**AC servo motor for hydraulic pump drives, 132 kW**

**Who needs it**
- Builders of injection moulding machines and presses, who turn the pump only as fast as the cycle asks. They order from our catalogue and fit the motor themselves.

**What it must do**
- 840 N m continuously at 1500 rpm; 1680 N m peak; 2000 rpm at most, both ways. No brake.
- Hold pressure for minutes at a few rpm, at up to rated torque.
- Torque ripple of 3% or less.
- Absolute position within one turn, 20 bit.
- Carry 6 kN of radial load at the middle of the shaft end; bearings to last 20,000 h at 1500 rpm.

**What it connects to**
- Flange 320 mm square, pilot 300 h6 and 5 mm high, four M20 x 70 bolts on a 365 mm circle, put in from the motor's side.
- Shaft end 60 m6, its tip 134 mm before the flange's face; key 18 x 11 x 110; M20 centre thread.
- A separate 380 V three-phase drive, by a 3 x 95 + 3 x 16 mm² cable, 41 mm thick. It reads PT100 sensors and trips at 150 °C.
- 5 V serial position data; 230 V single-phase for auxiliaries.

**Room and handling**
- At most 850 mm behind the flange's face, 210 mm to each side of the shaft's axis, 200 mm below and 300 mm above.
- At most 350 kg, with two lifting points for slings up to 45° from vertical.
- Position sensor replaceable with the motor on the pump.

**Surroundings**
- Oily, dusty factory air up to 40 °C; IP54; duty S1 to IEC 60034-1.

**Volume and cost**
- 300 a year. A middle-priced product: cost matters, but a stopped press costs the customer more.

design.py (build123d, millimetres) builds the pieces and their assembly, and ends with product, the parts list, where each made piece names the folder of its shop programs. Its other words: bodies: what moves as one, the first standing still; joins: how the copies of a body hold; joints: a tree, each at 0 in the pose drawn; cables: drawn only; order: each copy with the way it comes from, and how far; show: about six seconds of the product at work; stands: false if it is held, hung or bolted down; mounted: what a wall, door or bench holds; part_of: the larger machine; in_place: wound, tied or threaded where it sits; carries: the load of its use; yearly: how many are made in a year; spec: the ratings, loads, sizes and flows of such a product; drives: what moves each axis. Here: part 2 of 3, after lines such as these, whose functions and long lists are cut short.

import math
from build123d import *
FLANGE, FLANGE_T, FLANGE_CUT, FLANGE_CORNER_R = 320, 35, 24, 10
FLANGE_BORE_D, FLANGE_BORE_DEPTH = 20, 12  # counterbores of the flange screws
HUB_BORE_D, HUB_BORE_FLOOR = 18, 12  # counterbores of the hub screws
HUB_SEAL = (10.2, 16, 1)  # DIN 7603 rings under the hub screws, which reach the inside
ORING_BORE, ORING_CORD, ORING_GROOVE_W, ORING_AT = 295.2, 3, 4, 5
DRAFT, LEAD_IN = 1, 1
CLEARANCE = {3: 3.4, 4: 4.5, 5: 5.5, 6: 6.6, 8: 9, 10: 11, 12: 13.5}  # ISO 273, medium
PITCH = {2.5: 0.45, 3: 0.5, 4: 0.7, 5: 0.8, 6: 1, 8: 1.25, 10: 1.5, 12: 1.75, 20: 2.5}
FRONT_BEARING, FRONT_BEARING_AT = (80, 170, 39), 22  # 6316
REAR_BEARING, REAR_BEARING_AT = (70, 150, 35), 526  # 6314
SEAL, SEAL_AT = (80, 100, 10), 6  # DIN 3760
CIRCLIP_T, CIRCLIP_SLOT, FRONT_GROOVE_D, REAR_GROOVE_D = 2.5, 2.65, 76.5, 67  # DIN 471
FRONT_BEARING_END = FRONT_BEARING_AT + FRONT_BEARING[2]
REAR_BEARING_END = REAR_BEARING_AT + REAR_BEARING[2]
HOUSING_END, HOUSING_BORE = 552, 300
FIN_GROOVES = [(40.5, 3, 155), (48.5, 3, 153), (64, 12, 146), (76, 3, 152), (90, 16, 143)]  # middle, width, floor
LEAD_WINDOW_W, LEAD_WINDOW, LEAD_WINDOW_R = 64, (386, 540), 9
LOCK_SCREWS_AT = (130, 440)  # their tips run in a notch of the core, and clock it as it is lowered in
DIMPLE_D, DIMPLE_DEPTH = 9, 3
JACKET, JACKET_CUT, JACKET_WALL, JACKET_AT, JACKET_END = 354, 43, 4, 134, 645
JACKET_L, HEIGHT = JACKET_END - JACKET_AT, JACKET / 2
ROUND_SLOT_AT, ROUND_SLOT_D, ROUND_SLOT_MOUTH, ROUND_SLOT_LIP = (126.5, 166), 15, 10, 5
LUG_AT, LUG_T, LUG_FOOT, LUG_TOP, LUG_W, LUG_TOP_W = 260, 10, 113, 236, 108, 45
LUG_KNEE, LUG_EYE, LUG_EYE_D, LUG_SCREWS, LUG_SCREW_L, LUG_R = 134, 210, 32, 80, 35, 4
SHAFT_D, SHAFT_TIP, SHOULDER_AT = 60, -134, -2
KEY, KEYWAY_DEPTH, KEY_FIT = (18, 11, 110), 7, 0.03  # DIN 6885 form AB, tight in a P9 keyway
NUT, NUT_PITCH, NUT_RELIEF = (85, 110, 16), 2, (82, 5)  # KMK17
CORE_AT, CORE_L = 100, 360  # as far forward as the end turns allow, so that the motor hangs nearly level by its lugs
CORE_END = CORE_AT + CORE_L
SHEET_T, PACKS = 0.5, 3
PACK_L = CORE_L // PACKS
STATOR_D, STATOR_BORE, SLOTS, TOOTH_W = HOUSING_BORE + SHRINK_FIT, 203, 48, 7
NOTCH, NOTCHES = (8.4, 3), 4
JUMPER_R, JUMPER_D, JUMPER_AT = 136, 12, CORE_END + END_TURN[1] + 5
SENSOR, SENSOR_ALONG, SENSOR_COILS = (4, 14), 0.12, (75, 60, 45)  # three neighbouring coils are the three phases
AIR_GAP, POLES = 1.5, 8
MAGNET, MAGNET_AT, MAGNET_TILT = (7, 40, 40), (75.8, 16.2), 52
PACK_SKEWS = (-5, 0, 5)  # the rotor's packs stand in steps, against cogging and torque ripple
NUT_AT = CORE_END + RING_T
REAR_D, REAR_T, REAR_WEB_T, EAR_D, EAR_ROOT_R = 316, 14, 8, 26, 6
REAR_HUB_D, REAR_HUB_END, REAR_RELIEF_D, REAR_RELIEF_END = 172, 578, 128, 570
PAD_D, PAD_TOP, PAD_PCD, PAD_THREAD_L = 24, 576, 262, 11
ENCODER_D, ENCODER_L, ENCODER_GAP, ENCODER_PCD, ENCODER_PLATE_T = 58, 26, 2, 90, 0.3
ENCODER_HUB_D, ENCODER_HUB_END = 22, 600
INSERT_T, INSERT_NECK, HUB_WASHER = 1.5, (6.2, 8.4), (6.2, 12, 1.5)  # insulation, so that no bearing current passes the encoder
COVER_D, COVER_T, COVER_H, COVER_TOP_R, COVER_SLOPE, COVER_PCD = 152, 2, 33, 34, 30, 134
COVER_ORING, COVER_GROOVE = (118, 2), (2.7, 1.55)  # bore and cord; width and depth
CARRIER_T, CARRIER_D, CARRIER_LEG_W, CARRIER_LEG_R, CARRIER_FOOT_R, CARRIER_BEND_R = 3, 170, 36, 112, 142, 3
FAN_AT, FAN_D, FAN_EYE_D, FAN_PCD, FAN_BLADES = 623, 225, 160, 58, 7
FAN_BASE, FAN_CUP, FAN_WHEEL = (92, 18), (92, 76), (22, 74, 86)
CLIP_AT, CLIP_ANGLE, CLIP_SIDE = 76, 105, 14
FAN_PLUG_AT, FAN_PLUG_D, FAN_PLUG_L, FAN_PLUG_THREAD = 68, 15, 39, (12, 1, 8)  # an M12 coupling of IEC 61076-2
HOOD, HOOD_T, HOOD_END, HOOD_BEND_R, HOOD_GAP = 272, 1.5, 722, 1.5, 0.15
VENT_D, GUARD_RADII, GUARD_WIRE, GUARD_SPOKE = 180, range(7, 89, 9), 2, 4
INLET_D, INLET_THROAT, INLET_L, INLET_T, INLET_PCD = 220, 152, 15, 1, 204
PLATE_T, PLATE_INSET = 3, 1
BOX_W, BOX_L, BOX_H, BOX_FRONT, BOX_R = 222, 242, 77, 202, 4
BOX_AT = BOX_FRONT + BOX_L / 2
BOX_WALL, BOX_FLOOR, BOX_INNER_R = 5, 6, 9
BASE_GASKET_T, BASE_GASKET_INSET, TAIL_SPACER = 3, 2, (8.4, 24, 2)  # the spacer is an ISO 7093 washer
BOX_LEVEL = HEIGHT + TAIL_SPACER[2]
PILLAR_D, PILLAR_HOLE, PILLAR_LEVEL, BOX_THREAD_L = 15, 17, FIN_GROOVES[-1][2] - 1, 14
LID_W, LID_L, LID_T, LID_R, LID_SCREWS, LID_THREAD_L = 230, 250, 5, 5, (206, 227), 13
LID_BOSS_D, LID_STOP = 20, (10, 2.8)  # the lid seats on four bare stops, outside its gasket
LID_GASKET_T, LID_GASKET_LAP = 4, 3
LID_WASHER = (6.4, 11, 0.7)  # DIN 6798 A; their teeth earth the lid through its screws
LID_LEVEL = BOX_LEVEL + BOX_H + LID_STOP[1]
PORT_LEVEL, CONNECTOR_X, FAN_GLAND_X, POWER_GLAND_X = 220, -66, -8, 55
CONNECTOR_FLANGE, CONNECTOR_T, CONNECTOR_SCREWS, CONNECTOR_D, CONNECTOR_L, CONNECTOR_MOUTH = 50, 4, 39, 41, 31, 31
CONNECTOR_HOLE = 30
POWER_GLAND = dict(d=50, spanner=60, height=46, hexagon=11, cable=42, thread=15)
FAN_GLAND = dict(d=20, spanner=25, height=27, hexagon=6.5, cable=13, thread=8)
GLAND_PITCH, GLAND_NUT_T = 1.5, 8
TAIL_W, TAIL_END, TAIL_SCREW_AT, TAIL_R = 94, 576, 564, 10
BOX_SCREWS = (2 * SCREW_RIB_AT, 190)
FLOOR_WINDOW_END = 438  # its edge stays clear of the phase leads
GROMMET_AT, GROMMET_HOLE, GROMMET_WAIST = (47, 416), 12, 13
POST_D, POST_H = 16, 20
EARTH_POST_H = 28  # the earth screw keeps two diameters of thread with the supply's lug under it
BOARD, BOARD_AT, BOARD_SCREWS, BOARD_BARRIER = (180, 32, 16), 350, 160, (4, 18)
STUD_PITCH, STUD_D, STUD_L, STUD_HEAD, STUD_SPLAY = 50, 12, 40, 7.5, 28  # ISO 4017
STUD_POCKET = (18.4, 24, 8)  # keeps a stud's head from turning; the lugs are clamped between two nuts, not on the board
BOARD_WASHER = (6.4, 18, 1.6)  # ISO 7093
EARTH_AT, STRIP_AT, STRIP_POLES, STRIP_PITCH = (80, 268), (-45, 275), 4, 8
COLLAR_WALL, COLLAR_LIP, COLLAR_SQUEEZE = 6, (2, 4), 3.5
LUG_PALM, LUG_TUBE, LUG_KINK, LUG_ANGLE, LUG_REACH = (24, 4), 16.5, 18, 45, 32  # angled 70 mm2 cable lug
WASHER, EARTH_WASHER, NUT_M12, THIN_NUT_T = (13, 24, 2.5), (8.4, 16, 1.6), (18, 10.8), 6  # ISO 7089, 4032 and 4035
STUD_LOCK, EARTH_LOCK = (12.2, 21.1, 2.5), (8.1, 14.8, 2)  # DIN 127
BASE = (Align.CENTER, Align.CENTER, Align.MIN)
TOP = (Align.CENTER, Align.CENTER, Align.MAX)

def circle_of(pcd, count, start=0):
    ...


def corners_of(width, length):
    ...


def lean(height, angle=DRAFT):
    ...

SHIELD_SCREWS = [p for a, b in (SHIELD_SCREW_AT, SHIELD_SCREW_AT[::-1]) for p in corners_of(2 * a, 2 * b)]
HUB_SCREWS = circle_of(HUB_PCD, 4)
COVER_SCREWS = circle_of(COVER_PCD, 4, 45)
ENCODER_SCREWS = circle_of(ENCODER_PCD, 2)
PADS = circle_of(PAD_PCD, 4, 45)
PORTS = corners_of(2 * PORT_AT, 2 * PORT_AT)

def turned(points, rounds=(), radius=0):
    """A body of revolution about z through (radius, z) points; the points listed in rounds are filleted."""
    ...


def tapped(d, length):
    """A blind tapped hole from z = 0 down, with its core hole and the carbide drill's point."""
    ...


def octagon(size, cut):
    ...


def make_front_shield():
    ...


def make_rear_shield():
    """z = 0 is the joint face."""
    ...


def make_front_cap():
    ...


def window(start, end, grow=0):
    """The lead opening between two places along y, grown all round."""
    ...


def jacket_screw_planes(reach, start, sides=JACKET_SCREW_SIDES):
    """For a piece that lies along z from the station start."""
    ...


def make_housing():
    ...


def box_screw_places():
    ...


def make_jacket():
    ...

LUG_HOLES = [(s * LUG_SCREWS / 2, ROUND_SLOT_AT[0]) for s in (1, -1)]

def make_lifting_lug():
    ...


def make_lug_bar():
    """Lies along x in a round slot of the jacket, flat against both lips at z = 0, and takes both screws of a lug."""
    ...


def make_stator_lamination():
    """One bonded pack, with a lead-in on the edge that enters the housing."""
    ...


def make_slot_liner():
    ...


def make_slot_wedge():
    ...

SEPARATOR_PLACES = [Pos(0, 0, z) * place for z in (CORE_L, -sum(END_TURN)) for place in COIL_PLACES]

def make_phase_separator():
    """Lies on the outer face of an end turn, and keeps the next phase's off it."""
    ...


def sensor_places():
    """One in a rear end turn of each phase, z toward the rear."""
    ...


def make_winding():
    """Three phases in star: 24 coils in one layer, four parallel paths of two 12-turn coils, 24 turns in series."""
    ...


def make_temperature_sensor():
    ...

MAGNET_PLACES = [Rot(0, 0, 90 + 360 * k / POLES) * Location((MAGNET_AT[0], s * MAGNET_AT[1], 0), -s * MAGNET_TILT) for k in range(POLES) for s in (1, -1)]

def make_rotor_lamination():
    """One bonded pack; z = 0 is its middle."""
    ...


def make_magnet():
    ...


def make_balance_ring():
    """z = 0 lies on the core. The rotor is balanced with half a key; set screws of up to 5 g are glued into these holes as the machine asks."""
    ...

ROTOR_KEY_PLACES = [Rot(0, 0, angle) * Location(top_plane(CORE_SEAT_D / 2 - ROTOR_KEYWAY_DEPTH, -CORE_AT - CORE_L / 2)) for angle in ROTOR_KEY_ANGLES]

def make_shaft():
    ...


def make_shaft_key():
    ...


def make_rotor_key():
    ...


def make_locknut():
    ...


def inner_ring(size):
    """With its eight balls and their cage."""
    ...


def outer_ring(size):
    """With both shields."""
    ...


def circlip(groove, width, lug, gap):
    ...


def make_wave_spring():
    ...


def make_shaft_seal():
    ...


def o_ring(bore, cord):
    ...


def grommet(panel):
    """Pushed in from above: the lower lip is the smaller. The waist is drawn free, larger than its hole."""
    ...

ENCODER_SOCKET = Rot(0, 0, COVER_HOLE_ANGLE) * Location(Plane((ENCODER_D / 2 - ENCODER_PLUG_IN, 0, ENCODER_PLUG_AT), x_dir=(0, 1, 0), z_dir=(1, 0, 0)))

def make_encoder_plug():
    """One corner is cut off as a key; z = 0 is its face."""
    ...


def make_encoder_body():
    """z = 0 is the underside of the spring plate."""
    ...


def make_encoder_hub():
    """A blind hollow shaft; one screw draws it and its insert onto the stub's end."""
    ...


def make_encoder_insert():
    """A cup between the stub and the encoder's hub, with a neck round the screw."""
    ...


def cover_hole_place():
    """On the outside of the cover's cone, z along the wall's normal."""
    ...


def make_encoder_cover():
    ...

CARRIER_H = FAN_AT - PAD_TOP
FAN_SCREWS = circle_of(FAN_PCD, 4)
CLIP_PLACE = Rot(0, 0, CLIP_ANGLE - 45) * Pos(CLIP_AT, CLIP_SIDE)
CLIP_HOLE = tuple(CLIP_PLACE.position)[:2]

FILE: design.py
def make_fan_carrier():
    """A disc on four bent legs, which lie along x and y; z = 0 is the underside of the feet."""
    t, r, h = CARRIER_T, CARRIER_LEG_R, CARRIER_H
    with BuildPart() as leg:
        with BuildSketch(Plane.XZ) as side:
            Polygon((0, h - t), (r, h - t), (r, 0), (CARRIER_FOOT_R, 0), (CARRIER_FOOT_R, t), (r + t, t), (r + t, h), (0, h), align=None)
            fillet([side.vertices().sort_by_distance(p)[0] for p in ((r, h - t), (r + t, t))], CARRIER_BEND_R)
            fillet([side.vertices().sort_by_distance(p)[0] for p in ((r + t, h), (r, 0))], CARRIER_BEND_R + t)
        extrude(amount=CARRIER_LEG_W / 2, both=True)
        with Locations((PAD_PCD / 2, 0)):
            Hole(CLEARANCE[6] / 2)
    with BuildPart() as carrier:
        with Locations((0, 0, h)):
            Cylinder(CARRIER_D / 2, t, align=TOP)
        with PolarLocations(0, 4):
            add(leg.part)
        with Locations(*FAN_SCREWS):
            Hole(CLEARANCE[4] / 2)
        with Locations(CLIP_HOLE):
            Hole(2)
    return carrier.part


def make_fan_motor():
    with BuildPart() as motor:
        Cylinder(FAN_BASE[0] / 2, FAN_BASE[1], align=BASE)
        Cylinder(FAN_CUP[0] / 2 - 8, FAN_CUP[1] - 8, align=BASE)
        Cylinder(6, FAN_CUP[1] - 1, align=BASE)
        with Locations(*FAN_SCREWS):
            Cylinder(2, 9, align=BASE, mode=Mode.SUBTRACT)
    return motor.part


def make_fan_impeller():
    """Outer rotor, back plate, backward-curved blades and shroud."""
    (back, rim, eye), cup, top, r = FAN_WHEEL, FAN_CUP[0] / 2, FAN_CUP[1], FAN_D / 2
    with BuildPart() as wheel:
        with BuildSketch(Plane.XY.offset(back + 1)):
            with BuildLine(mode=Mode.PRIVATE) as blade:
                ThreePointArc(polar(FAN_EYE_D / 2 + 4, 0), polar(r - 12, 16), polar(r - 2, 30))
            with PolarLocations(0, FAN_BLADES):
                add(SlotArc(blade.edge(), 2, mode=Mode.PRIVATE))
        extrude(amount=rim - back)
        add(turned([(cup - 7, back), (r, back), (r, back + 2), (cup, back + 2), (cup, top - 4), (cup - 4, top), (6.04, top), (6.04, top - 7), (cup - 7, top - 7)]))
        add(turned([(r, rim), (r, rim + 2), (FAN_EYE_D / 2 + 6, rim + 2), (FAN_EYE_D / 2 + 2, rim + 6), (FAN_EYE_D / 2 + 2, eye), (FAN_EYE_D / 2, eye), (FAN_EYE_D / 2, rim + 4), (FAN_EYE_D / 2 + 3, rim)]))
    return wheel.part


INLET_SCREWS = circle_of(INLET_PCD, 4, 45)


def make_inlet_ring():
    """z = 0 lies on the hood; it has four clinch nuts."""
    r, t, bell = INLET_THROAT / 2, INLET_T, INLET_L - 1
    with BuildPart() as ring:
        with BuildSketch(Plane.XZ) as section:
            Polygon((r, 0), (r, -INLET_L), (r + t, -INLET_L), (r + t, -t), (INLET_D / 2, -t), (INLET_D / 2, 0), align=None)
            fillet(section.vertices().sort_by_distance((r, 0))[0], bell)
            fillet(section.vertices().sort_by_distance((r + t, -t))[0], bell - t)
        revolve(axis=Axis.Z)
        with Locations(*INLET_SCREWS):
            Cylinder(4, 4, align=TOP)
            Hole(2)
    return ring.part


def make_cable_clip():
    """A P-clip round the fan's plug, which lies along x; the screw stands at the origin."""
    r = FAN_PLUG_D / 2
    with BuildPart() as clip:
        with BuildSketch(Plane.YZ):
            with Locations((-CLIP_SIDE, r + 1)):
                Circle(r + 1)
            with Locations((-CLIP_SIDE, 0)):
                Rectangle(CLIP_SIDE + 5, 2, align=Align.MIN)
            with Locations((-CLIP_SIDE, r + 1)):
                Circle(r, mode=Mode.SUBTRACT)
        extrude(amount=5, both=True)
        Hole(CLEARANCE[4] / 2)
    return clip.part


def make_fan_plug():
    """On the fan's own lead: three pins and a key inside a threaded nose; z = 0 is the nose's root."""
    d, _, nose = FAN_PLUG_THREAD
    with BuildPart() as plug:
        Cylinder(FAN_PLUG_D / 2, FAN_PLUG_L, align=TOP)
        chamfer(plug.edges().group_by(Axis.Z)[0], 2)
        add(washer(d - 3.5, d, nose))
        with PolarLocations(2.5, 3):
            Cylinder(0.5, nose - 2, align=BASE)
        with Locations((2 - d / 2, 0)):
            Box(1.6, 1.2, nose - 1, align=BASE)
    return plug.part


def make_fan_socket():
    """On the cable from the terminal box, with its coupling nut; z = 0 is its mouth."""
    d, _, nose = FAN_PLUG_THREAD
    with BuildPart() as socket:
        Cylinder(FAN_PLUG_D / 2, FAN_PLUG_L, align=BASE)
        chamfer(socket.edges().group_by(Axis.Z)[-1], 2)
        Cylinder(d / 2, nose + 1, align=BASE, mode=Mode.SUBTRACT)
    return socket.part


def make_finger_guard():
    """Rings of wire on a cross with four eyes; z = 0 lies on the hood."""
    spoke = GUARD_SPOKE / 2
    with BuildPart() as guard:
        with Locations((0, 0, spoke)):
            Cylinder(spoke - 0.05, INLET_PCD, rotation=(0, 90, 0))
            Cylinder(spoke - 0.1, INLET_PCD, rotation=(90, 0, 0))
        for radius in GUARD_RADII:
            add(turned([(radius + x, GUARD_SPOKE + 0.5 + z) for x, z in circle_of(GUARD_WIRE, 6)]))
        with PolarLocations(INLET_PCD / 2, 4):
            Cylinder(CLEARANCE[4] / 2 + 3, GUARD_SPOKE, align=BASE)
            Hole(CLEARANCE[4] / 2)
    return guard.part


HOOD_H = HOOD_END - JACKET_END
HOOD_FLAT = HOOD - 2 * (HOOD_T + HOOD_BEND_R)
HOOD_WALL_W = HOOD_FLAT - 1


def make_fan_hood():
    """A tray with four folded walls; z = 0 is its outer face. The welds that close its corners are left out"""
    t, r = HOOD_T, HOOD / 2
    with BuildPart() as channel:
        with BuildSketch(Plane.XZ) as side:
            Polygon((0, 0), (r, 0), (r, HOOD_H), (r - t, HOOD_H), (r - t, t), (0, t), align=None)
            fillet(side.vertices().sort_by_distance((r, 0))[0], HOOD_BEND_R + t)
            fillet(side.vertices().sort_by_distance((r - t, t))[0], HOOD_BEND_R)
        extrude(amount=HOOD_WALL_W / 2, both=True)
    with BuildPart() as hood:
        with PolarLocations(0, 4):
            add(channel.part)
        Hole(VENT_D / 2)
        with Locations(*INLET_SCREWS):
            Hole(CLEARANCE[4] / 2)
    return hood.part


def make_rear_plate():
    with BuildPart() as plate:
        with BuildSketch() as outline:
            add(octagon(JACKET - 2 * PLATE_INSET, JACKET_CUT - PLATE_INSET))
            fillet(outline.vertices(), 3)
            RectangleRounded(HOOD + 2 * HOOD_GAP, HOOD + 2 * HOOD_GAP, 2, mode=Mode.SUBTRACT)
            with Locations(*PORTS):
                Circle(CLEARANCE[8] / 2, mode=Mode.SUBTRACT)
        extrude(amount=PLATE_T)
    return plate.part


# ---------------------------------------------------------------- terminal box

def in_box(x, station):
    return x, station - BOX_AT


LID_HOLES, STRIP_SCREWS = corners_of(*LID_SCREWS), (STRIP_POLES - 2) * STRIP_PITCH
BOARD_POSTS = [in_box(s * BOARD_SCREWS / 2, BOARD_AT) for s in (1, -1)]
STRIP_POSTS = [in_box(STRIP_AT[0] + s * STRIP_SCREWS / 2, STRIP_AT[1]) for s in (1, -1)]
EARTH_POST = in_box(*EARTH_AT)
POST_THREADS = [(6, 14, POST_H, BOARD_POSTS), (8, 22, EARTH_POST_H, [EARTH_POST]), (3, 8, POST_H, STRIP_POSTS)]  # size, length, top, places
GROMMETS = [in_box(s * GROMMET_AT[0], GROMMET_AT[1]) for s in (1, -1)]
BOX_HOLES, TAIL_HOLE = corners_of(*BOX_SCREWS), in_box(0, TAIL_SCREW_AT)
CONNECTOR_HOLES = corners_of(CONNECTOR_SCREWS, CONNECTOR_SCREWS)
PORT_H = PORT_LEVEL - BOX_LEVEL


def box_mouth():
    """The opening in the box's rim, with a boss in each corner."""
    width, length = BOX_W - 2 * BOX_WALL, BOX_L - 2 * BOX_WALL
    with BuildSketch() as mouth:
        Rectangle(width, length)
        with Locations(*LID_HOLES):
            Circle(LID_BOSS_D / 2, mode=Mode.SUBTRACT)
        fillet(mouth.vertices().filter_by(lambda v: min(abs(abs(v.X) - width / 2), abs(abs(v.Y) - length / 2)) < 0.01), BOX_INNER_R)
    return mouth.sketch


def box_floor():
    """What lies lowest in the box, round the posts and the terminal strip's pad."""
    with BuildSketch() as floor:
        add(box_mouth())
        with Locations(in_box(*STRIP_AT)):
            SlotCenterToCenter(STRIP_SCREWS, POST_D, mode=Mode.SUBTRACT)
        with Locations(*BOARD_POSTS, EARTH_POST):
            Circle(POST_D / 2, mode=Mode.SUBTRACT)
    return floor.sketch


def box_footprint():
    """The box, and the tail that roofs the lead channel behind it."""
    with BuildSketch() as outline:
        RectangleRounded(BOX_W, BOX_L, BOX_R)
        with Locations(in_box(0, TAIL_END)):
            RectangleRounded(TAIL_W, BOX_L, TAIL_R, align=(Align.CENTER, Align.MAX))
        fillet(outline.vertices().filter_by(lambda v: abs(abs(v.X) - TAIL_W / 2) + abs(v.Y - BOX_L / 2) < 0.01), BOX_INNER_R)
    return outline.sketch


def box_wall(x):
    """On the box's front wall, z outward."""
    return Plane((x, -BOX_L / 2, PORT_H), x_dir=(1, 0, 0), z_dir=(0, -1, 0))


def make_terminal_box():
    with BuildPart() as box:
        extrude(box_footprint(), BOX_FLOOR)
        with BuildSketch():
            RectangleRounded(BOX_W, BOX_L, BOX_R)
        extrude(amount=BOX_H)
        for outline, floor in ((box_mouth(), POST_H), (box_floor(), BOX_FLOOR)):
            extrude(Pos(0, 0, floor) * outline, BOX_H, mode=Mode.SUBTRACT)
        with Locations(EARTH_POST):
            Cylinder(POST_D / 2, EARTH_POST_H, align=BASE)
        for x, d in ((POWER_GLAND_X, POWER_GLAND["d"] + 0.2), (FAN_GLAND_X, FAN_GLAND["d"]), (CONNECTOR_X, CONNECTOR_HOLE)):
            with Locations(box_wall(x)):
                Cylinder(d / 2, 12, align=TOP, mode=Mode.SUBTRACT)
        with Locations(box_wall(CONNECTOR_X)):
            with Locations(*CONNECTOR_HOLES):
                Cylinder(2, 12, align=TOP, mode=Mode.SUBTRACT)
        with BuildSketch():
            add(window(LEAD_WINDOW[0] - BOX_AT, FLOOR_WINDOW_END - BOX_AT))
            for d, places in ((CLEARANCE[8], BOX_HOLES), (CLEARANCE[6], [TAIL_HOLE]), (GROMMET_HOLE, GROMMETS)):
                with Locations(*places):
                    Circle(d / 2)
        extrude(amount=BOX_FLOOR, mode=Mode.SUBTRACT)
        with Locations(*[(x, y, BOX_H + LID_STOP[1]) for x, y in LID_HOLES]):
            Cylinder(LID_STOP[0] / 2, LID_STOP[1], align=TOP)
            add(tapped(6, LID_THREAD_L), mode=Mode.SUBTRACT)
        for d, length, top, places in POST_THREADS:
            with Locations(*[(x, y, top) for x, y in places]):
                add(tapped(d, length), mode=Mode.SUBTRACT)
    return box.part


PILLAR_L = BOX_LEVEL - PILLAR_LEVEL


def make_box_pillar():
    """Stands on a bare spot of the housing and passes through the jacket: it carries the box, and earths the frame."""
    with BuildPart() as pillar:
        Cylinder(PILLAR_D / 2, PILLAR_L, align=BASE)
        chamfer(pillar.edges().filter_by(GeomType.CIRCLE), 0.5)
        Hole(CLEARANCE[8] / 2)
    return pillar.part


def make_box_lid():
    with BuildPart() as lid:
        with BuildSketch():
            RectangleRounded(LID_W, LID_L, LID_R)
            with Locations(*LID_HOLES):
                Circle(CLEARANCE[6] / 2, mode=Mode.SUBTRACT)
        extrude(amount=LID_T)
    return lid.part


def make_lid_gasket():
    with BuildPart() as gasket:
        with BuildSketch():
            RectangleRounded(BOX_W, BOX_L, BOX_R)
            add(offset(box_mouth(), -LID_GASKET_LAP, mode=Mode.PRIVATE), mode=Mode.SUBTRACT)
            notch = LID_STOP[0] / 2 + 0.3
            with GridLocations(LID_SCREWS[0] + 4 * notch, LID_SCREWS[1] + 4 * notch, 2, 2):
                RectangleRounded(6 * notch, 6 * notch, notch, mode=Mode.SUBTRACT)
        extrude(amount=LID_GASKET_T)
    return gasket.part


def make_base_gasket():
    inset = BASE_GASKET_INSET
    with BuildPart() as gasket:
        with BuildSketch():
            RectangleRounded(BOX_W - 2 * inset, BOX_L - 2 * inset, BOX_R)
            with Locations(in_box(0, TAIL_SCREW_AT - TAIL_SPACER[1] / 2 - 1)):
                RectangleRounded(TAIL_W, BOX_L, TAIL_R, align=(Align.CENTER, Align.MAX))
            add(window(*[y - BOX_AT for y in LEAD_WINDOW], COLLAR_WALL + 0.5), mode=Mode.SUBTRACT)
            with Locations(in_box(0, GROMMET_AT[1])):
                SlotCenterToCenter(2 * GROMMET_AT[0], GROMMET_HOLE + 8, mode=Mode.SUBTRACT)
            with Locations(*BOX_HOLES):
                Circle(PILLAR_D / 2 + 0.2, mode=Mode.SUBTRACT)
        extrude(amount=BASE_GASKET_T)
    return gasket.part


COLLAR_H = BOX_LEVEL - FLANGE / 2 + COLLAR_SQUEEZE


def make_lead_collar():
    """Stands on the housing round the lead opening, with a lip that covers the opening's edge; drawn at its free height, midway in its gap."""
    half, (lip, depth) = (LEAD_WINDOW[1] - LEAD_WINDOW[0]) / 2, COLLAR_LIP
    with BuildPart() as collar:
        extrude(window(-half, half, COLLAR_WALL), COLLAR_H, taper=DRAFT)
        extrude(window(-half, half), -depth)
        with BuildSketch(Plane.XY.offset(-depth)):
            add(window(-half, half, -lip))
        extrude(amount=COLLAR_H + depth, taper=-2, mode=Mode.SUBTRACT)
    return collar.part


STUDS = [k * STUD_PITCH for k in (-1, 0, 1)]


def make_terminal_board():
    with BuildPart() as board:
        Box(*BOARD, align=BASE)
        with Locations(*[(s * STUD_PITCH / 2, 0, BOARD[2]) for s in (1, -1)]):
            Box(BOARD_BARRIER[0], BOARD[1], BOARD_BARRIER[1], align=BASE)
        with BuildSketch():
            with Locations(*[(x, 0) for x in STUDS]):
                RectangleRounded(*STUD_POCKET[:2], 4)
        extrude(amount=STUD_POCKET[2], mode=Mode.SUBTRACT)
        with Locations(*[(x, 0) for x in STUDS]):
            Hole(CLEARANCE[STUD_D] / 2)
        with Locations(*[(x, 0) for x, _ in BOARD_POSTS]):
            Hole(CLEARANCE[6] / 2)
    return board.part


LUG_BARREL = Pos(0, LUG_KINK) * Rot(-LUG_ANGLE, 0, 0)


def make_cable_lug():
    """The stud stands at the origin; the barrel leaves toward y, and dips toward the box's floor."""
    (width, palm), r, neck = LUG_PALM, LUG_TUBE / 2, 10
    with BuildPart() as barrel:
        with BuildSketch(Plane.XZ):
            Rectangle(width, palm, align=(Align.CENTER, Align.MIN))
        with BuildSketch(Plane.XZ.offset(-neck)):
            Rectangle(LUG_TUBE, LUG_TUBE, align=(Align.CENTER, Align.MIN))
        loft()
        with BuildSketch(Plane.XZ.offset(1 - neck)):
            with Locations((0, r)):
                Circle(r - 0.1)
                Circle(r - 2.2, mode=Mode.SUBTRACT)
        extrude(amount=neck - 1 - LUG_REACH)
    with BuildPart() as lug:
        with BuildSketch():
            Circle(width / 2)
            Rectangle(width, LUG_KINK, align=(Align.CENTER, Align.MIN))
            Circle(WASHER[0] / 2, mode=Mode.SUBTRACT)
        extrude(amount=palm)
        revolve(lug.faces().sort_by(Axis.Y)[-1], Axis((0, LUG_KINK, 0), (-1, 0, 0)), LUG_ANGLE)
        add(LUG_BARREL * barrel.part)
    return lug.part


def make_terminal_strip():
    """The poles lie along x; the wires enter along y."""
    with BuildPart() as strip:
        Box(STRIP_POLES * STRIP_PITCH - 2, 8, 2.5, align=BASE)
        with GridLocations(STRIP_PITCH, 1, STRIP_POLES, 1):
            Box(7, 17, 7, align=BASE)
            with Locations((0, -5.5), (0, 5.5)):
                Cylinder(2.8, 13, align=BASE)
                with Locations((0, 0, 13)):
                    Cylinder(2, 3, align=TOP, mode=Mode.SUBTRACT)
            with Locations(Location((0, 0, 3.5), (90, 0, 0))):
                Cylinder(1.5, 20, mode=Mode.SUBTRACT)
        with Locations((STRIP_SCREWS / 2, 0), (-STRIP_SCREWS / 2, 0)):
            Hole(CLEARANCE[3] / 2)
            with Locations((0, 0, 6)):
                Cylinder(2.9, 10, align=BASE, mode=Mode.SUBTRACT)
    return strip.part


def make_connector():
    """A 15-pin socket with a square flange; z = 0 lies on the wall."""
    r, mouth, front = CONNECTOR_D / 2, CONNECTOR_MOUTH / 2, CONNECTOR_L
    with BuildPart() as socket:
        with BuildSketch():
            RectangleRounded(CONNECTOR_FLANGE, CONNECTOR_FLANGE, 4)
            with Locations(*CONNECTOR_HOLES):
                Circle(CLEARANCE[4] / 2, mode=Mode.SUBTRACT)
        extrude(amount=CONNECTOR_T)
        add(turned([(0, -14), (CONNECTOR_HOLE / 2 - 0.5, -14), (CONNECTOR_HOLE / 2 - 0.5, 1), (r - 2, 1), (r - 2, front - 12), (r, front - 11), (r, front - 1), (r - 1, front),
                    (mouth, front), (mouth, front - 10), (0, front - 10)]))
        with Locations((0, 0, front - 10)):
            with Locations(*circle_of(21, 10), *circle_of(10, 5, 18)):
                Cylinder(0.9, 7, align=BASE)
            with Locations((0, mouth - 0.5)):
                Box(3, 3, 9, align=BASE)
    return socket.part


def hexagon(spanner, start, height):
    """A hexagon with both faces chamfered."""
    r, corner, end = spanner / 2, spanner * 0.58, start + height
    edge = min(lean(corner - r, 30), height / 4)
    with BuildPart() as nut:
        with BuildSketch(Plane.XY.offset(start)):
            RegularPolygon(r, 6, major_radius=False)
        extrude(amount=height)
        add(turned([(0, start), (r - 0.2, start), (corner, start + edge), (corner, end - edge), (r - 0.2, end), (0, end)]), mode=Mode.INTERSECT)
    return nut.part


def gland(size):
    """Body, dome nut and insert; z = 0 lies on the wall."""
    d, spanner, height, low, cable, thread = size.values()
    r = 0.48 * spanner
    with BuildPart() as body:
        add(hexagon(spanner, 0, low))
        add(hexagon(spanner - 1, 0.42 * height, 0.32 * height))
        dome = (r, height)
        add(turned([(0, -thread), (d / 2, -thread), (d / 2, 1), (r - 1.5, 1), (r - 1.5, 0.45 * height), (r, 0.45 * height), dome, (0, height)], [dome], 0.6 * (r - cable / 2)))
        Hole(cable / 2)
    return body.part


def make_gland_nut():
    with BuildPart() as nut:
        add(hexagon(POWER_GLAND["spanner"], 0, GLAND_NUT_T))
        Hole(POWER_GLAND["d"] / 2)
    return nut.part


# ---------------------------------------------------------------- standard fasteners

HEADS = {3: (5.5, 2.5), 4: (7, 3), 5: (8.5, 4), 6: (10, 5), 8: (13, 6), 10: (16, 8), 12: (18, 10)}  # ISO 4762: head, key


def screw(d, length, head, key, top):
    """head: its outline above the shank; key: the socket's size; top: the height of its mouth."""
    tip = min(0.6, 0.12 * d)
    with BuildPart() as body:
        add(turned([(0, -length), (d / 2 - tip, -length), (d / 2, tip - length), *head, (0, top)]))
        with BuildSketch(Plane.XY.offset(top)):
            RegularPolygon(key / 2, 6, major_radius=False)
        extrude(amount=-0.6 * key, mode=Mode.SUBTRACT)
    return body.part


def cap_screw(d, length):
    r, key = HEADS[d][0] / 2, HEADS[d][1]
    return screw(d, length, [(d / 2, 0), (r, 0), (r, 0.9 * d), (r - 0.1 * d, d)], key, d)


def button_screw(d, length):
    return screw(d, length, [(d / 2, 0), (0.875 * d, 0), (0.875 * d, 0.08 * d), (0.75 * d, 0.3 * d), (0.42 * d, 0.55 * d)], 0.625 * d, 0.55 * d)


def countersunk_screw(d, length):
    return screw(d, length, [(d / 2, -0.62 * d), (1.12 * d, 0)], 0.625 * d, 0)


def set_screw(d, length):
    return screw(d, length, [(d / 2, 0)], d / 2, 0)


def washer(bore, outside, thickness):
    return turned([(bore / 2, 0), (outside / 2, 0), (outside / 2, thickness), (bore / 2, thickness)])


def lock_washer(bore, outside, thickness):
    """A split ring, pressed flat."""
    with BuildPart() as ring:
        add(washer(bore, outside, thickness))
        Box(outside, 1, thickness, align=(Align.MIN, Align.CENTER, Align.MIN), mode=Mode.SUBTRACT)
    return ring.part


def serrated_washer(bore, outside, thickness):
    """Its teeth are pressed flat."""
    with BuildPart() as ring:
        add(washer(bore, outside, thickness))
        with PolarLocations(outside / 2, 12):
            Box(2.4, 0.4, thickness, align=BASE, mode=Mode.SUBTRACT)
    return ring.part


def terminal_nut(height):
    with BuildPart() as nut:
        add(hexagon(NUT_M12[0], 0, height))
        Hole(STUD_D / 2)
    return nut.part


def make_terminal_stud():
    """A hexagon bolt, put through the board from below."""
    with BuildPart() as bolt:
        add(hexagon(NUT_M12[0], 0, STUD_HEAD))
        add(turned([(0, -STUD_L), (STUD_D / 2 - 0.6, -STUD_L), (STUD_D / 2, 0.6 - STUD_L), (STUD_D / 2, 0), (0, 0)]))
    return bolt.part


# ---------------------------------------------------------------- places

AXIS = Location(Plane((0, 0, HEIGHT), x_dir=(-1, 0, 0), z_dir=(0, 1, 0)))
FORWARD = Rot(0, 180, 0)
BOX = Pos(0, BOX_AT, HEIGHT + BOX_LEVEL)
BOARD_LEVEL, EARTH_LEVEL = BOX_LEVEL + POST_H, BOX_LEVEL + EARTH_POST_H
LUG_LEVEL = BOARD_LEVEL + BOARD[2] + THIN_NUT_T
STUD_LOCK_LEVEL, EARTH_LOCK_LEVEL = LUG_LEVEL + LUG_PALM[1] + WASHER[2], EARTH_LEVEL + 2 * EARTH_WASHER[2]
JACKET_SCREW_L, LOCK_SCREW_L = 35, 12


def at(station, place=(0, 0)):
    """On the shaft's axis or beside it, z toward the rear."""
    return AXIS * Pos(*place, station)


def above(x, station, level):
    return Pos(x, station, HEIGHT + level)


def on_side(side, reach, station, level=0):
    """On the right (1) or left (-1) side, z outward and y up."""
    return Location(Plane((side * reach, station, HEIGHT + level), x_dir=(0, side, 0), z_dir=(side, 0, 0)))


def on_wall(x):
    return BOX * Location(box_wall(x))


def lug_place(x):
    return above(x, BOARD_AT, LUG_LEVEL) * Rot(0, 0, STUD_SPLAY * x / STUD_PITCH)


def copies(piece, places):
    return [place * piece for place in places]


CARRIER = at(PAD_TOP) * Rot(0, 0, 45)
FAN = at(FAN_AT) * Rot(0, 0, 45)
SIDES = (1, -1)
FAN_PLUG = FAN * CLIP_PLACE * Location((FAN_PLUG_AT + FAN_PLUG_L - CLIP_AT, -CLIP_SIDE, FAN_PLUG_D / 2 + 1), (0, 90, 0))
# The first pack is turned over, so that its skewed keyways lean the other way
PACK_TURNS = [Rot(0, 0, 90 - PACK_SKEWS[0]) * FORWARD, Rot(0, 0, -PACK_SKEWS[1]), Rot(0, 0, 90 - PACK_SKEWS[2])]
PACK_PLACES = [at(CORE_AT + (k + 0.5) * PACK_L) * turn for k, turn in enumerate(PACK_TURNS)]
MAGNET_ROWS = [[at(CORE_AT + k * PACK_L + z + MAGNET[2] / 2) * Rot(0, 0, -skew) * place for place in MAGNET_PLACES] for k, skew in enumerate(PACK_SKEWS) for z in range(0, PACK_L, MAGNET[2])]
SLOT_PLACES = [at(CORE_AT) * Rot(0, 0, 360 * k / SLOTS) for k in range(SLOTS)]

if __name__ == "__main__":
    assembly = Compound(children=[
        at(0) * make_front_shield(),  # Front shield-1
        at(FLANGE_T) * make_housing(),  # Housing-1
        at(JACKET_AT) * make_jacket(),  # Jacket-1
        at(HOUSING_END) * make_rear_shield(),  # Rear shield-1
        *copies(cap_screw(12, 50), [at(FLANGE_BORE_DEPTH, p) * FORWARD for p in SHIELD_SCREWS]),  # Flange screw
        *copies(cap_screw(12, 40), [at(HOUSING_END + REAR_T - 1, p) for p in SHIELD_SCREWS]),  # Rear shield screw
        *copies(o_ring(ORING_BORE, ORING_CORD), [at(FLANGE_T + ORING_AT), at(HOUSING_END - ORING_AT)]),  # Shield O-ring
        *copies(set_screw(8, JACKET_SCREW_L), [AXIS * Location(plane) for plane in jacket_screw_planes(FIN_GROOVES[-1][2] - DIMPLE_DEPTH + JACKET_SCREW_L, 0)]),  # Jacket screw
        *copies(make_lifting_lug(), [on_side(s, HEIGHT, LUG_AT) for s in SIDES]),  # Lifting lug
        *copies(make_lug_bar(), [on_side(s, HEIGHT - ROUND_SLOT_LIP, LUG_AT, ROUND_SLOT_AT[0]) for s in SIDES]),  # Lug bar
        *copies(countersunk_screw(8, LUG_SCREW_L), [on_side(s, HEIGHT + LUG_T, LUG_AT) * Pos(p) for s in SIDES for p in LUG_HOLES]),  # Lug screw
        *copies(make_stator_lamination(), [at(CORE_AT + k * PACK_L) for k in range(PACKS)]),  # Stator lamination
        *copies(make_slot_liner(), SLOT_PLACES),  # Slot liner
        *copies(make_slot_wedge(), SLOT_PLACES),  # Slot wedge
        at(CORE_AT) * make_winding(),  # Stator winding-1
        *copies(make_phase_separator(), [at(CORE_AT) * place for place in SEPARATOR_PLACES]),  # Phase separator
        *copies(make_temperature_sensor(), [at(CORE_AT) * place for place in sensor_places()]),  # Temperature sensor
        *copies(set_screw(8, LOCK_SCREW_L), [above(0, y, NOTCH[1] - HOUSING_BORE / 2 - LOCK_SCREW_L) * FORWARD for y in LOCK_SCREWS_AT]),  # Stator lock screw
        at(0) * make_shaft(),  # Shaft-1
        above(0, SHAFT_TIP, SHAFT_D / 2 - KEYWAY_DEPTH) * make_shaft_key(),  # Shaft key-1
        *copies(make_rotor_key(), [AXIS * place for place in ROTOR_KEY_PLACES]),  # Rotor key
        *copies(make_rotor_lamination(), PACK_PLACES),  # Rotor lamination
        *copies(make_magnet(), [place for row in MAGNET_ROWS for place in row]),  # Magnet
        *copies(make_balance_ring(), [at(CORE_AT) * FORWARD, at(CORE_END)]),  # Balance ring
        at(NUT_AT) * make_locknut(),  # Rotor locknut-1
        at(FRONT_BEARING_AT) * inner_ring(FRONT_BEARING),  # Front bearing inner ring-1
        at(FRONT_BEARING_AT) * outer_ring(FRONT_BEARING),  # Front bearing outer ring-1
        at(REAR_BEARING_AT) * inner_ring(REAR_BEARING),  # Rear bearing inner ring-1
        at(REAR_BEARING_AT) * outer_ring(REAR_BEARING),  # Rear bearing outer ring-1
        at(FRONT_BEARING_AT - CIRCLIP_T) * circlip(FRONT_GROOVE_D, 7.4, 8.6, 9.3),  # Front circlip-1
        at(REAR_BEARING_END) * circlip(REAR_GROOVE_D, 6.6, 8.1, 7.7),  # Rear circlip-1
        at(REAR_BEARING_END) * make_wave_spring(),  # Wave spring-1
        at(SEAL_AT) * make_shaft_seal(),  # Shaft seal-1
        at(FRONT_BEARING_END) * make_front_cap(),  # Front bearing cap-1
        *copies(washer(*HUB_SEAL), [at(HUB_BORE_FLOOR, p) * FORWARD for p in HUB_SCREWS]),  # Hub screw seal
        *copies(cap_screw(10, 65), [at(HUB_BORE_FLOOR - HUB_SEAL[2], p) * FORWARD for p in HUB_SCREWS]),  # Hub screw
        at(REAR_HUB_END) * make_encoder_body(),  # Encoder body-1
        at(REAR_HUB_END) * make_encoder_hub(),  # Encoder hub-1
        at(REAR_HUB_END) * make_encoder_insert(),  # Encoder insert-1
        at(ENCODER_HUB_END) * washer(*HUB_WASHER),  # Encoder hub washer-1
        at(ENCODER_HUB_END + HUB_WASHER[2]) * cap_screw(6, 16),  # Encoder hub screw-1
        at(REAR_HUB_END) * ENCODER_SOCKET * make_encoder_plug(),  # Encoder plug-1
        *copies(cap_screw(4, 8), [at(REAR_HUB_END + ENCODER_PLATE_T, p) for p in ENCODER_SCREWS]),  # Encoder screw

        at(REAR_HUB_END - COVER_GROOVE[1] / 2) * o_ring(*COVER_ORING),  # Cover O-ring-1
        at(REAR_HUB_END) * make_encoder_cover(),  # Encoder cover-1
        at(REAR_HUB_END) * cover_hole_place() * grommet(COVER_T),  # Cover grommet-1
        *copies(cap_screw(5, 8), [at(REAR_HUB_END + COVER_T, p) for p in COVER_SCREWS]),  # Cover screw
        CARRIER * make_fan_carrier(),  # Fan carrier-1
        *copies(cap_screw(6, 12), [at(PAD_TOP + CARRIER_T, p) for p in PADS]),  # Carrier screw
        FAN * make_fan_motor(),  # Fan motor-1
        FAN * make_fan_impeller(),  # Fan impeller-1
        *copies(cap_screw(4, 10), [FAN * Pos(*p, -CARRIER_T) * FORWARD for p in FAN_SCREWS]),  # Fan screw
        FAN * CLIP_PLACE * make_cable_clip(),  # Cable clip-1
        FAN * CLIP_PLACE * Pos(0, 0, 2) * cap_screw(4, 6),  # Clip screw-1
        FAN_PLUG * make_fan_plug(),  # Fan plug-1
        FAN_PLUG * make_fan_socket(),  # Fan socket-1
        at(JACKET_END) * make_rear_plate(),  # Rear plate-1
        at(HOOD_END) * FORWARD * make_fan_hood(),  # Fan hood-1
        at(HOOD_END - HOOD_T) * make_inlet_ring(),  # Inlet ring-1
        at(HOOD_END) * Rot(0, 0, 45) * make_finger_guard(),  # Finger guard-1
        *copies(button_screw(4, 10), [at(HOOD_END + GUARD_SPOKE, p) for p in INLET_SCREWS]),  # Inlet screw
        *copies(button_screw(8, 16), [at(JACKET_END + PLATE_T, p) for p in PORTS]),  # Hood screw
        above(0, sum(LEAD_WINDOW) / 2, (FLANGE - COLLAR_SQUEEZE) / 2) * make_lead_collar(),  # Lead collar-1
        above(0, BOX_AT, HEIGHT) * make_base_gasket(),  # Base gasket-1
        BOX * make_terminal_box(),  # Terminal box-1
        *copies(make_box_pillar(), [above(x, y, PILLAR_LEVEL) for x, y in box_screw_places()]),  # Box pillar
        above(0, TAIL_SCREW_AT, HEIGHT) * washer(*TAIL_SPACER),  # Tail spacer-1
        *copies(cap_screw(8, 55), [BOX * Pos(*p, BOX_FLOOR) for p in BOX_HOLES]),  # Box screw
        BOX * Pos(*TAIL_HOLE, BOX_FLOOR) * cap_screw(6, 20),  # Tail screw-1
        *copies(grommet(BOX_FLOOR), [BOX * Pos(*p, BOX_FLOOR) for p in GROMMETS]),  # Floor grommet
        above(0, BOARD_AT, BOARD_LEVEL) * make_terminal_board(),  # Terminal board-1
        *copies(washer(*BOARD_WASHER), [BOX * Pos(*p, POST_H + BOARD[2]) for p in BOARD_POSTS]),  # Board washer
        *copies(cap_screw(6, 30), [BOX * Pos(*p, POST_H + BOARD[2] + BOARD_WASHER[2]) for p in BOARD_POSTS]),  # Board screw
        *copies(make_terminal_stud(), [above(x, BOARD_AT, BOARD_LEVEL + STUD_POCKET[2]) * FORWARD * Rot(0, 0, 90) for x in STUDS]),  # Terminal stud
        *copies(terminal_nut(THIN_NUT_T), [above(x, BOARD_AT, BOARD_LEVEL + BOARD[2]) for x in STUDS]),  # Stud nut
        *copies(make_cable_lug(), [lug_place(x) for x in STUDS]),  # Cable lug
        *copies(washer(*WASHER), [above(x, BOARD_AT, LUG_LEVEL + LUG_PALM[1]) for x in STUDS]),  # Terminal washer
        *copies(lock_washer(*STUD_LOCK), [above(x, BOARD_AT, STUD_LOCK_LEVEL) for x in STUDS]),  # Terminal lock washer
        *copies(terminal_nut(NUT_M12[1]), [above(x, BOARD_AT, STUD_LOCK_LEVEL + STUD_LOCK[2]) for x in STUDS]),  # Terminal nut
        *copies(washer(*EARTH_WASHER), [above(*EARTH_AT, EARTH_LEVEL + k * EARTH_WASHER[2]) for k in range(2)]),  # Earth washer
        above(*EARTH_AT, EARTH_LOCK_LEVEL) * lock_washer(*EARTH_LOCK),  # Earth lock washer-1
        above(*EARTH_AT, EARTH_LOCK_LEVEL + EARTH_LOCK[2]) * cap_screw(8, 25),  # Earth screw-1
        above(*STRIP_AT, BOARD_LEVEL) * make_terminal_strip(),  # Terminal strip-1
        *copies(cap_screw(3, 12), [BOX * Pos(*p, POST_H + 6) for p in STRIP_POSTS]),  # Strip screw
        on_wall(CONNECTOR_X) * make_connector(),  # Encoder connector-1
        *copies(button_screw(4, 10), [on_wall(CONNECTOR_X) * Pos(*p, CONNECTOR_T) for p in CONNECTOR_HOLES]),  # Connector screw
        on_wall(FAN_GLAND_X) * gland(FAN_GLAND),  # Fan gland-1
        on_wall(POWER_GLAND_X) * gland(POWER_GLAND),  # Power gland-1
        on_wall(POWER_GLAND_X) * Pos(0, 0, -BOX_WALL - GLAND_NUT_T) * make_gland_nut(),  # Gland nut-1
        above(0, BOX_AT, BOX_LEVEL + BOX_H) * make_lid_gasket(),  # Lid gasket-1
        above(0, BOX_AT, LID_LEVEL) * make_box_lid(),  # Box lid-1
        *copies(serrated_washer(*LID_WASHER), [above(x, BOX_AT + y, LID_LEVEL + LID_T) for x, y in LID_HOLES]),  # Lid washer
        *copies(cap_screw(6, 16), [above(x, BOX_AT + y, LID_LEVEL + LID_T + LID_WASHER[2]) for x, y in LID_HOLES]),  # Lid screw
    ])


# ---------------------------------------------------------------- product

RATED_NM, PEAK_NM, TOP_RPM, FAN_RPM = 840, 1680, 2000, 3900
FRONT, REAR, UP, DOWN = [0, -1, 0], [0, 1, 0], [0, 0, 1], [0, 0, -1]
BLACK, GREY = "#2b2c2e paint", "#3a3b3e paint"
LEAD_D, LEAD_PITCH, LEAD_LEVEL, DUCT_LEVEL = 15, 16, 163, 164.5


def named(piece, last, first=1):
    return [f"{piece}-{k}" for k in range(first, last + 1)]


def made(folder, material, finish, **more):
    return {"folder": folder, "material": material, "finish": finish, **more}


def bought(name, material, finish, grams, **more):
    return {"bought": name, "material": material, "finish": finish, "grams": grams, **more}


def standard(name, finish="zinc steel"):
    return {"bought": name, "finish": finish}


def thread(male, d, pitch, start, end, place=(0, 0)):
    return {"male": male, "d": d, "pitch": pitch, "from": [*place, start], "to": [*place, end]}


def put(names, way, travel):
    return {"put": [names] if isinstance(names, str) else names, "from": way, "travel": travel}


def first(name):
    return {"put": [name]}


def group(name, *steps):
    return {"group": name, "steps": list(steps)}


def way(x, station, level, heading):
    return ["frame", [x, station, HEIGHT + level], list(heading)]


def along(place, heading=(0, 0, 1)):
    """A cable's point at a place, with its heading in that place's own axes."""
    return ["frame", list(place.position), list((place * Pos(*heading)).position - place.position)]


def phase_lead(x):
    """From the jumper ring, forward over the core's back, and up through the box's floor to its lug."""
    start = x / STUD_PITCH * LEAD_PITCH
    return {"d": LEAD_D, "finish": "red rubber", "through": [
        way(start, JUMPER_AT + 5, math.sqrt((JUMPER_R + 3) ** 2 - start**2), (0, -0.5, 0.87)), way(start, JUMPER_AT - 38, LEAD_LEVEL, FRONT),
        way(start, CORE_END, LEAD_LEVEL, FRONT), along(lug_place(x) * LUG_BARREL * Pos(0, LUG_REACH - 6, LUG_TUBE / 2), (0, -1, 0))]}


def up_the_duct(side):
    """Forward along an upper duct, and up through a grommet into the box."""
    x, y = side * GROMMET_AT[0], GROMMET_AT[1]
    return [way(x, 575, DUCT_LEVEL, FRONT), way(x, y + 19, DUCT_LEVEL, FRONT), way(x, y, DUCT_LEVEL + 19, UP), way(x, y, BOX_LEVEL + 12, UP)]


def pole(k):
    """The rear entry of the strip's pole k: 0 and 1 fan supply, 2 its earth."""
    return way(STRIP_AT[0] + STRIP_PITCH * (k - (STRIP_POLES - 1) / 2), STRIP_AT[1] + 7, BOARD_LEVEL + 3.5, FRONT)


def sensor_lead(k, aside):
    """From sensor k over the jumpers, beside the phase leads into the box, and to a pin of the connector."""
    place, x, step = at(CORE_AT) * sensor_places()[k], aside - 28, 2 * k
    return {"d": 1.4, "finish": "white rubber", "through": [
        along(place * Pos(aside, 0)), along(place * Pos(aside, 0, 6 + step)), way(x, 531 + step, 146, UP), way(x, 515, 170 + step, FRONT), way(x, 434, 170 + step, FRONT),
        way(x, 424 + step, 186, UP), way(-72 + aside, 395, 234 + step, (-0.3, -0.95, 0)), way(-76 + aside, 300, 234 + step, FRONT),
        along(on_wall(CONNECTOR_X) * Pos(aside, 6 + step, -14))]}


COVER_EXIT = at(REAR_HUB_END) * cover_hole_place()
FAN_WAY = along(FAN_PLUG)[2]
STATOR_PACKS, ROTOR_PACKS, MAGNETS = named("Stator lamination", PACKS), named("Rotor lamination", PACKS), named("Magnet", len(MAGNET_ROWS) * len(MAGNET_PLACES))
LINERS, WEDGES, SEPARATORS, SENSORS = named("Slot liner", SLOTS), named("Slot wedge", SLOTS), named("Phase separator", len(SEPARATOR_PLACES)), named("Temperature sensor", len(SENSOR_COILS))
ROWS = [MAGNETS[k:k + len(MAGNET_PLACES)] for k in range(0, len(MAGNETS), len(MAGNET_PLACES))]
PACK_ROWS = [ROWS[k:k + PACK_L // MAGNET[2]] for k in range(0, len(ROWS), PACK_L // MAGNET[2])]
FRONT_BEARING_NAME = "deep-groove ball bearing 6316-2Z/C3, with polyurea grease for 160 C, 80 x 170 x 39"
REAR_BEARING_NAME = "deep-groove ball bearing 6314-2Z/C3, insulated, with polyurea grease for 160 C, 70 x 150 x 35"
ENCODER_NAME = "absolute encoder, 20 bit single turn, 5 V, blind hollow shaft 17, with spring plate and socket"
FAN_NAME = "EC centrifugal fan 225, external-rotor motor 230 V 350 W, 3900 rpm, 1650 m3/h free, 1150 Pa shut, with thermal cut-out"

product = {
    "name": "AC servo motor, 132 kW, 320 flange",
    "yearly": 300,
    "pieces": {
        "Front shield": made("front_shield", "structural steel S355", "#dedcd8 paint"),
        "Rear shield": made("rear_shield", "structural steel S355", BLACK),
        "Housing": made("housing", "aluminium 6063-T6", BLACK),
        "Jacket": made("jacket", "aluminium 6063-T6", GREY),
        "Lifting lug": made("lifting_lug", "structural steel S355", GREY),
        "Lug bar": made("lug_bar", "steel C45", "blackened steel"),
        "Shaft": made("shaft", "alloy steel 42CrMo4", "bright steel"),
        "Balance ring": made("balance_ring", "aluminium 6061-T6", "aluminium"),
        "Front bearing cap": made("front_cap", "steel C45", "blackened steel"),
        "Encoder cover": made("encoder_cover", "aluminium 5052-H32", "aluminium"),
        "Fan carrier": made("fan_carrier", "galvanised steel DX51D", "zinc steel"),
        "Rear plate": made("rear_plate", "steel DC01", GREY),
        "Fan hood": made("fan_hood", "steel DC01", GREY),
        "Lead collar": made("lead_collar", "silicone", "black rubber"),
        "Base gasket": made("base_gasket", "foam", "black rubber"),
        "Terminal box": made("terminal_box", "aluminium 6061-T6", GREY),
        "Terminal board": made("terminal_board", "phenolic laminate", "#6b3f22 plastic"),
        "Box pillar": made("box_pillar", "aluminium 6061-T6", "aluminium"),
        "Lid gasket": made("lid_gasket", "foam", "black rubber"),
        "Box lid": made("box_lid", "aluminium 5052-H32", GREY),
        "Stator lamination": bought(f"stator pack of {PACK_L / SHEET_T:g} stamped, insulated and bonded sheets {SHEET_T}, 300 x 203 x {PACK_L}, {SLOTS} slots, rim ground", "electrical steel M400-50A", "steel", 22700),
        "Rotor lamination": bought(f"rotor pack of {PACK_L / SHEET_T:g} stamped, insulated and bonded sheets {SHEET_T}, 200 x 90 x {PACK_L}, {POLES} poles, bore ground", "electrical steel M400-50A", "steel", 16700),
        "Phase separator": bought("phase separator, aramid laminate 0.3, class H", "aramid paper", "white plastic", 0.7, flexible=True),
        "Slot liner": bought("slot liner, aramid laminate 0.3, class H", "aramid paper", "white plastic", 6),
        "Slot wedge": bought("slot wedge, glass epoxy, class H", "glass epoxy", "#b9a45a plastic", 15),
        "Stator winding": bought("enamelled copper winding wire, class H, wound as a three-phase star winding 380 V 268 A and impregnated", "copper", "copper", 23000),
        "Temperature sensor": bought("PT100 winding temperature sensor 4 x 14, two leads", "ceramic", "white plastic", 2),
        "Magnet": bought("NdFeB block magnet N38UH, 40 x 40 x 7, nickel plated", "NdFeB", "nickel", 84),
        "Shaft key": bought("parallel key DIN6885 C 18 x 11 x 110, steel C45", "steel C45", "bright steel", 168),
        "Rotor key": bought("parallel key DIN6885 A 25 x 14 x 320, steel C45", "steel C45", "steel", 860),
        "Rotor locknut": bought("bearing locknut KMK17 with locking insert, M85 x 2", "steel C45", "blackened steel", 450, threads=[thread(False, NUT[0], NUT_PITCH, 0, NUT[2])]),
        "Front bearing inner ring": bought(FRONT_BEARING_NAME, "bearing steel 100Cr6", "steel", 1750),
        "Front bearing outer ring": bought(FRONT_BEARING_NAME, "bearing steel 100Cr6", "steel", 1900),
        "Rear bearing inner ring": bought(REAR_BEARING_NAME, "bearing steel 100Cr6", "steel", 1200),
        "Rear bearing outer ring": bought(REAR_BEARING_NAME, "bearing steel 100Cr6", "steel", 1320),
        "Front circlip": bought("shaft circlip DIN 471 80 x 2.5, groove 76.5 x 2.65", "spring steel", "blackened spring steel", 28, flexible=True),
        "Rear circlip": bought("shaft circlip DIN 471 70 x 2.5, groove 67 x 2.65", "spring steel", "blackened spring steel", 22, flexible=True),
        "Wave spring": bought("wave spring washer for bearing 6314, 149 x 134 x 1.4, free height 9, 700 N", "spring steel", "bright steel", 37),
        "Shaft seal": bought("rotary shaft seal 80 x 100 x 10, type A, FKM", "rubber FKM", "black rubber", 62),
        "Shield O-ring": bought("O-ring 295 x 3, FKM", "rubber FKM", "black rubber", 12),
        "Cover O-ring": bought("O-ring 118 x 2, FKM", "rubber FKM", "black rubber", 2),
        "Hub screw seal": bought("flat sealing ring DIN 7603 10 x 16 x 1, copper, for M10", "copper, annealed", "copper", 1),
        "Encoder body": bought(ENCODER_NAME, "aluminium", "black plastic", 190),
        "Encoder hub": bought(ENCODER_NAME, "stainless steel 304", "steel", 28),
        "Encoder insert": bought("insulating insert for a hollow-shaft encoder, 17 to 14, glass epoxy", "glass epoxy", "#b9a45a plastic", 3),
        "Encoder hub washer": bought("insulating washer 6.2 x 12 x 1.5, glass epoxy", "glass epoxy", "#b9a45a plastic", 0.2),
        "Encoder plug": bought("keyed encoder plug, 8 poles, friction fit", "PA6", "white plastic", 1),
        "Fan plug": bought("keyed circular plug M12, 2 poles and earth, 250 V 4 A, IP67", "PA6", "black plastic", 12, threads=[thread(True, *FAN_PLUG_THREAD[:2], 0, FAN_PLUG_THREAD[2])]),
        "Fan socket": bought("keyed circular socket M12 with coupling nut, 2 poles and earth, 250 V 4 A, IP67", "PA6", "black plastic", 13, threads=[thread(False, *FAN_PLUG_THREAD[:2], 0, FAN_PLUG_THREAD[2] + 1)]),
        "Fan motor": bought(FAN_NAME, "aluminium", "aluminium", 1100, threads=[thread(False, 4, PITCH[4], 0, 9, p) for p in FAN_SCREWS]),
        "Fan impeller": bought(FAN_NAME, "PA6-GF30", "black plastic", 800),
        "Inlet ring": bought("inlet ring for centrifugal fan 225, with four M4 clinch nuts", "galvanised steel DX51D", "zinc steel", 190, threads=[thread(False, 4, PITCH[4], 0, -4, p) for p in INLET_SCREWS]),
        "Finger guard": bought("welded wire finger guard, four eyes on a 204 circle, 7 mm gaps", "steel wire", "blackened steel", 115),
        "Tail spacer": bought("large or penny washer ISO7093 M8, 24 x 2, zinc steel", "steel", "zinc steel", 6),
        "Board washer": bought("large or penny washer ISO7093 M6, 18 x 1.6, zinc steel", "steel", "zinc steel", 2.8),
        "Cable clip": bought("P-clip for 15 mm, nylon", "PA6", "black plastic", 2),
        "Cover grommet": bought("sealing grommet for a 12 mm hole, grips a 6 mm cable, 2 mm panel", "rubber EPDM", "black rubber", 1, flexible=True),
        "Floor grommet": bought("sealing grommet for a 12 mm hole, grips a 6 mm cable, 6 mm panel", "rubber EPDM", "black rubber", 1.4, flexible=True),
        "Cable lug": bought("tubular cable lug 70 mm2, M12, angled 45 degrees", "copper, tinned", "tin", 45),
        "Terminal strip": bought("terminal strip, 4 poles, 2.5 mm2, 450 V, 24 A", "PA6", "white plastic", 9),
        "Encoder connector": bought("circular flange socket, 15 pins, 50 mm flange with its gasket, IP67", "zinc", "nickel", 130),
        "Fan gland": bought("cable gland M20 x 1.5, cable 7 to 13 mm, nylon, IP68", "PA6", "black plastic", 13, threads=[thread(True, FAN_GLAND["d"], GLAND_PITCH, 0, -FAN_GLAND["thread"])]),
        "Power gland": bought("cable gland M50 x 1.5, wide range, cable 34 to 42 mm, nylon, IP68", "PA6", "black plastic", 105, threads=[thread(True, POWER_GLAND["d"], GLAND_PITCH, 0, -POWER_GLAND["thread"])]),
        "Gland nut": bought("gland locknut M50 x 1.5, nylon", "PA6", "black plastic", 12, threads=[thread(False, POWER_GLAND["d"], GLAND_PITCH, 0, GLAND_NUT_T)]),
        "Terminal lock washer": bought("split lock washer DIN 127 B, 12.2 x 21.1 x 2.5, free height 5", "spring steel", "zinc steel", 4.5),
        "Earth lock washer": bought("split lock washer DIN 127 B, 8.1 x 14.8 x 2, free height 4", "spring steel", "zinc steel", 1.8),
        "Lid washer": bought("serrated lock washer DIN 6798 A, 6.4 x 11 x 0.7", "spring steel", "blackened spring steel", 0.4),
        # Screws are set with a sealing threadlocker; the terminals, the earth screw and the lid's screws have lock washers instead
        "Flange screw": standard("ISO4762 M12x50"),
        "Rear shield screw": standard("ISO4762 M12x40"),
        "Hub screw": standard("ISO4762 M10x65"),
        "Jacket screw": standard("ISO4026 M8x35", "blackened steel"),
        "Stator lock screw": standard("ISO4026 M8x12", "blackened steel"),
        "Lug screw": standard("ISO10642 M8x35", "blackened steel"),
        "Encoder hub screw": standard("ISO4762 M6x16"),
        "Encoder screw": standard("ISO4762 M4x8"),
        "Cover screw": standard("ISO4762 M5x8"),
        "Carrier screw": standard("ISO4762 M6x12"),
        "Fan screw": standard("ISO4762 M4x10"),
        "Clip screw": standard("ISO4762 M4x6"),
        "Inlet screw": standard("ISO7380 M4x10", "blackened steel"),
        "Hood screw": standard("ISO7380 M8x16", "blackened steel"),
        "Box screw": standard("ISO4762 M8x55"),
        "Tail screw": standard("ISO4762 M6x20", "blackened steel"),
        "Board screw": standard("ISO4762 M6x30"),
        "Terminal stud": standard("ISO4017 M12x40", "brass"),
        "Stud nut": standard("ISO4035 M12", "brass"),
        "Terminal washer": standard("ISO7089 M12", "brass"),
        "Terminal nut": standard("ISO4032 M12", "brass"),
        "Earth washer": standard("ISO7089 M8"),
        "Earth screw": standard("ISO4762 M8x25"),
        "Strip screw": standard("ISO4762 M3x12"),
        "Connector screw": standard("ISO7380 M4x10"),
        "Lid screw": standard("ISO4762 M6x16", "blackened steel"),
    },
    "bodies": {
        "frame": ["Housing-1"],
        "rotor": ["Shaft-1", "Shaft key-1", *named("Rotor key", 2), *ROTOR_PACKS, *MAGNETS, *named("Balance ring", 2), "Rotor locknut-1", "Front bearing inner ring-1",
                  "Rear bearing inner ring-1", "Front circlip-1", "Rear circlip-1", "Encoder hub-1", "Encoder insert-1", "Encoder hub washer-1", "Encoder hub screw-1"],
        "fan wheel": ["Fan impeller-1"],
    },
    "joins": [
        *[[pack, "Housing-1", "press"] for pack in STATOR_PACKS],
        *[[piece, "Shaft-1", "press"] for piece in (*ROTOR_PACKS, *named("Balance ring", 2))],
        *[[magnet, pack, "glue"] for pack, rows in zip(ROTOR_PACKS, PACK_ROWS) for row in rows for magnet in row],
        # The impregnating resin bonds core, liners, wedges, winding, separators and sensors
        *[[piece, "Stator winding-1", "glue"] for piece in (*LINERS, *WEDGES, *SEPARATORS, *SENSORS)],
        *[[liner, STATOR_PACKS[0], "glue"] for liner in LINERS],
        # The key is tight on its two flanks, not all round
        ["Shaft key-1", "Shaft-1", "press"],
        ["Front bearing inner ring-1", "Shaft-1", "press"],
        ["Rear bearing inner ring-1", "Shaft-1", "press"],
        ["Shaft seal-1", "Front shield-1", "press"],
        ["Encoder plug-1", "Encoder body-1", "press"],
        ["Fan plug-1", "Cable clip-1", "clamp"],
        ["Fan hood-1", "Rear plate-1", "weld"],
    ],
    "joints": [
        {"name": "shaft", "type": "hinge", "on": "frame", "moves": "rotor", "at": [0, FRONT_BEARING_AT + FRONT_BEARING[2] / 2, HEIGHT], "axis": REAR},
        # Clockwise, seen into the inlet: the blades' tips trail
        {"name": "fan", "type": "hinge", "on": "frame", "moves": "fan wheel", "at": [0, FAN_AT + FAN_CUP[1] - 4, HEIGHT], "axis": FRONT},
    ],
    # Hot, 268 A give 840 N m up to 1500 rpm at 313 V; above that the power stays at 132 kW. 630 A give the peak, up to 1300 rpm.
    # The skewed packs leave 0.2 % of cogging and 2 % of ripple. The slots are 45 % full of copper, which loses 3.9 kW of the 5.6 kW in all.
    # The fan blows 1000 m3/h along the fins in the ducts: in air of 40 C the housing runs at up to 105 C and the winding at up to 145 C.
    "drives": [
        {"joint": "shaft", "by": ["Stator winding-1", "Magnet-1"], "rated": RATED_NM, "peak": PEAK_NM, "speed": 6 * TOP_RPM, "brake": False},
        {"joint": "fan", "by": ["Fan motor-1", "Fan impeller-1"], "rated": 0.65, "peak": 0.8, "speed": 6 * FAN_RPM, "brake": False},
    ],
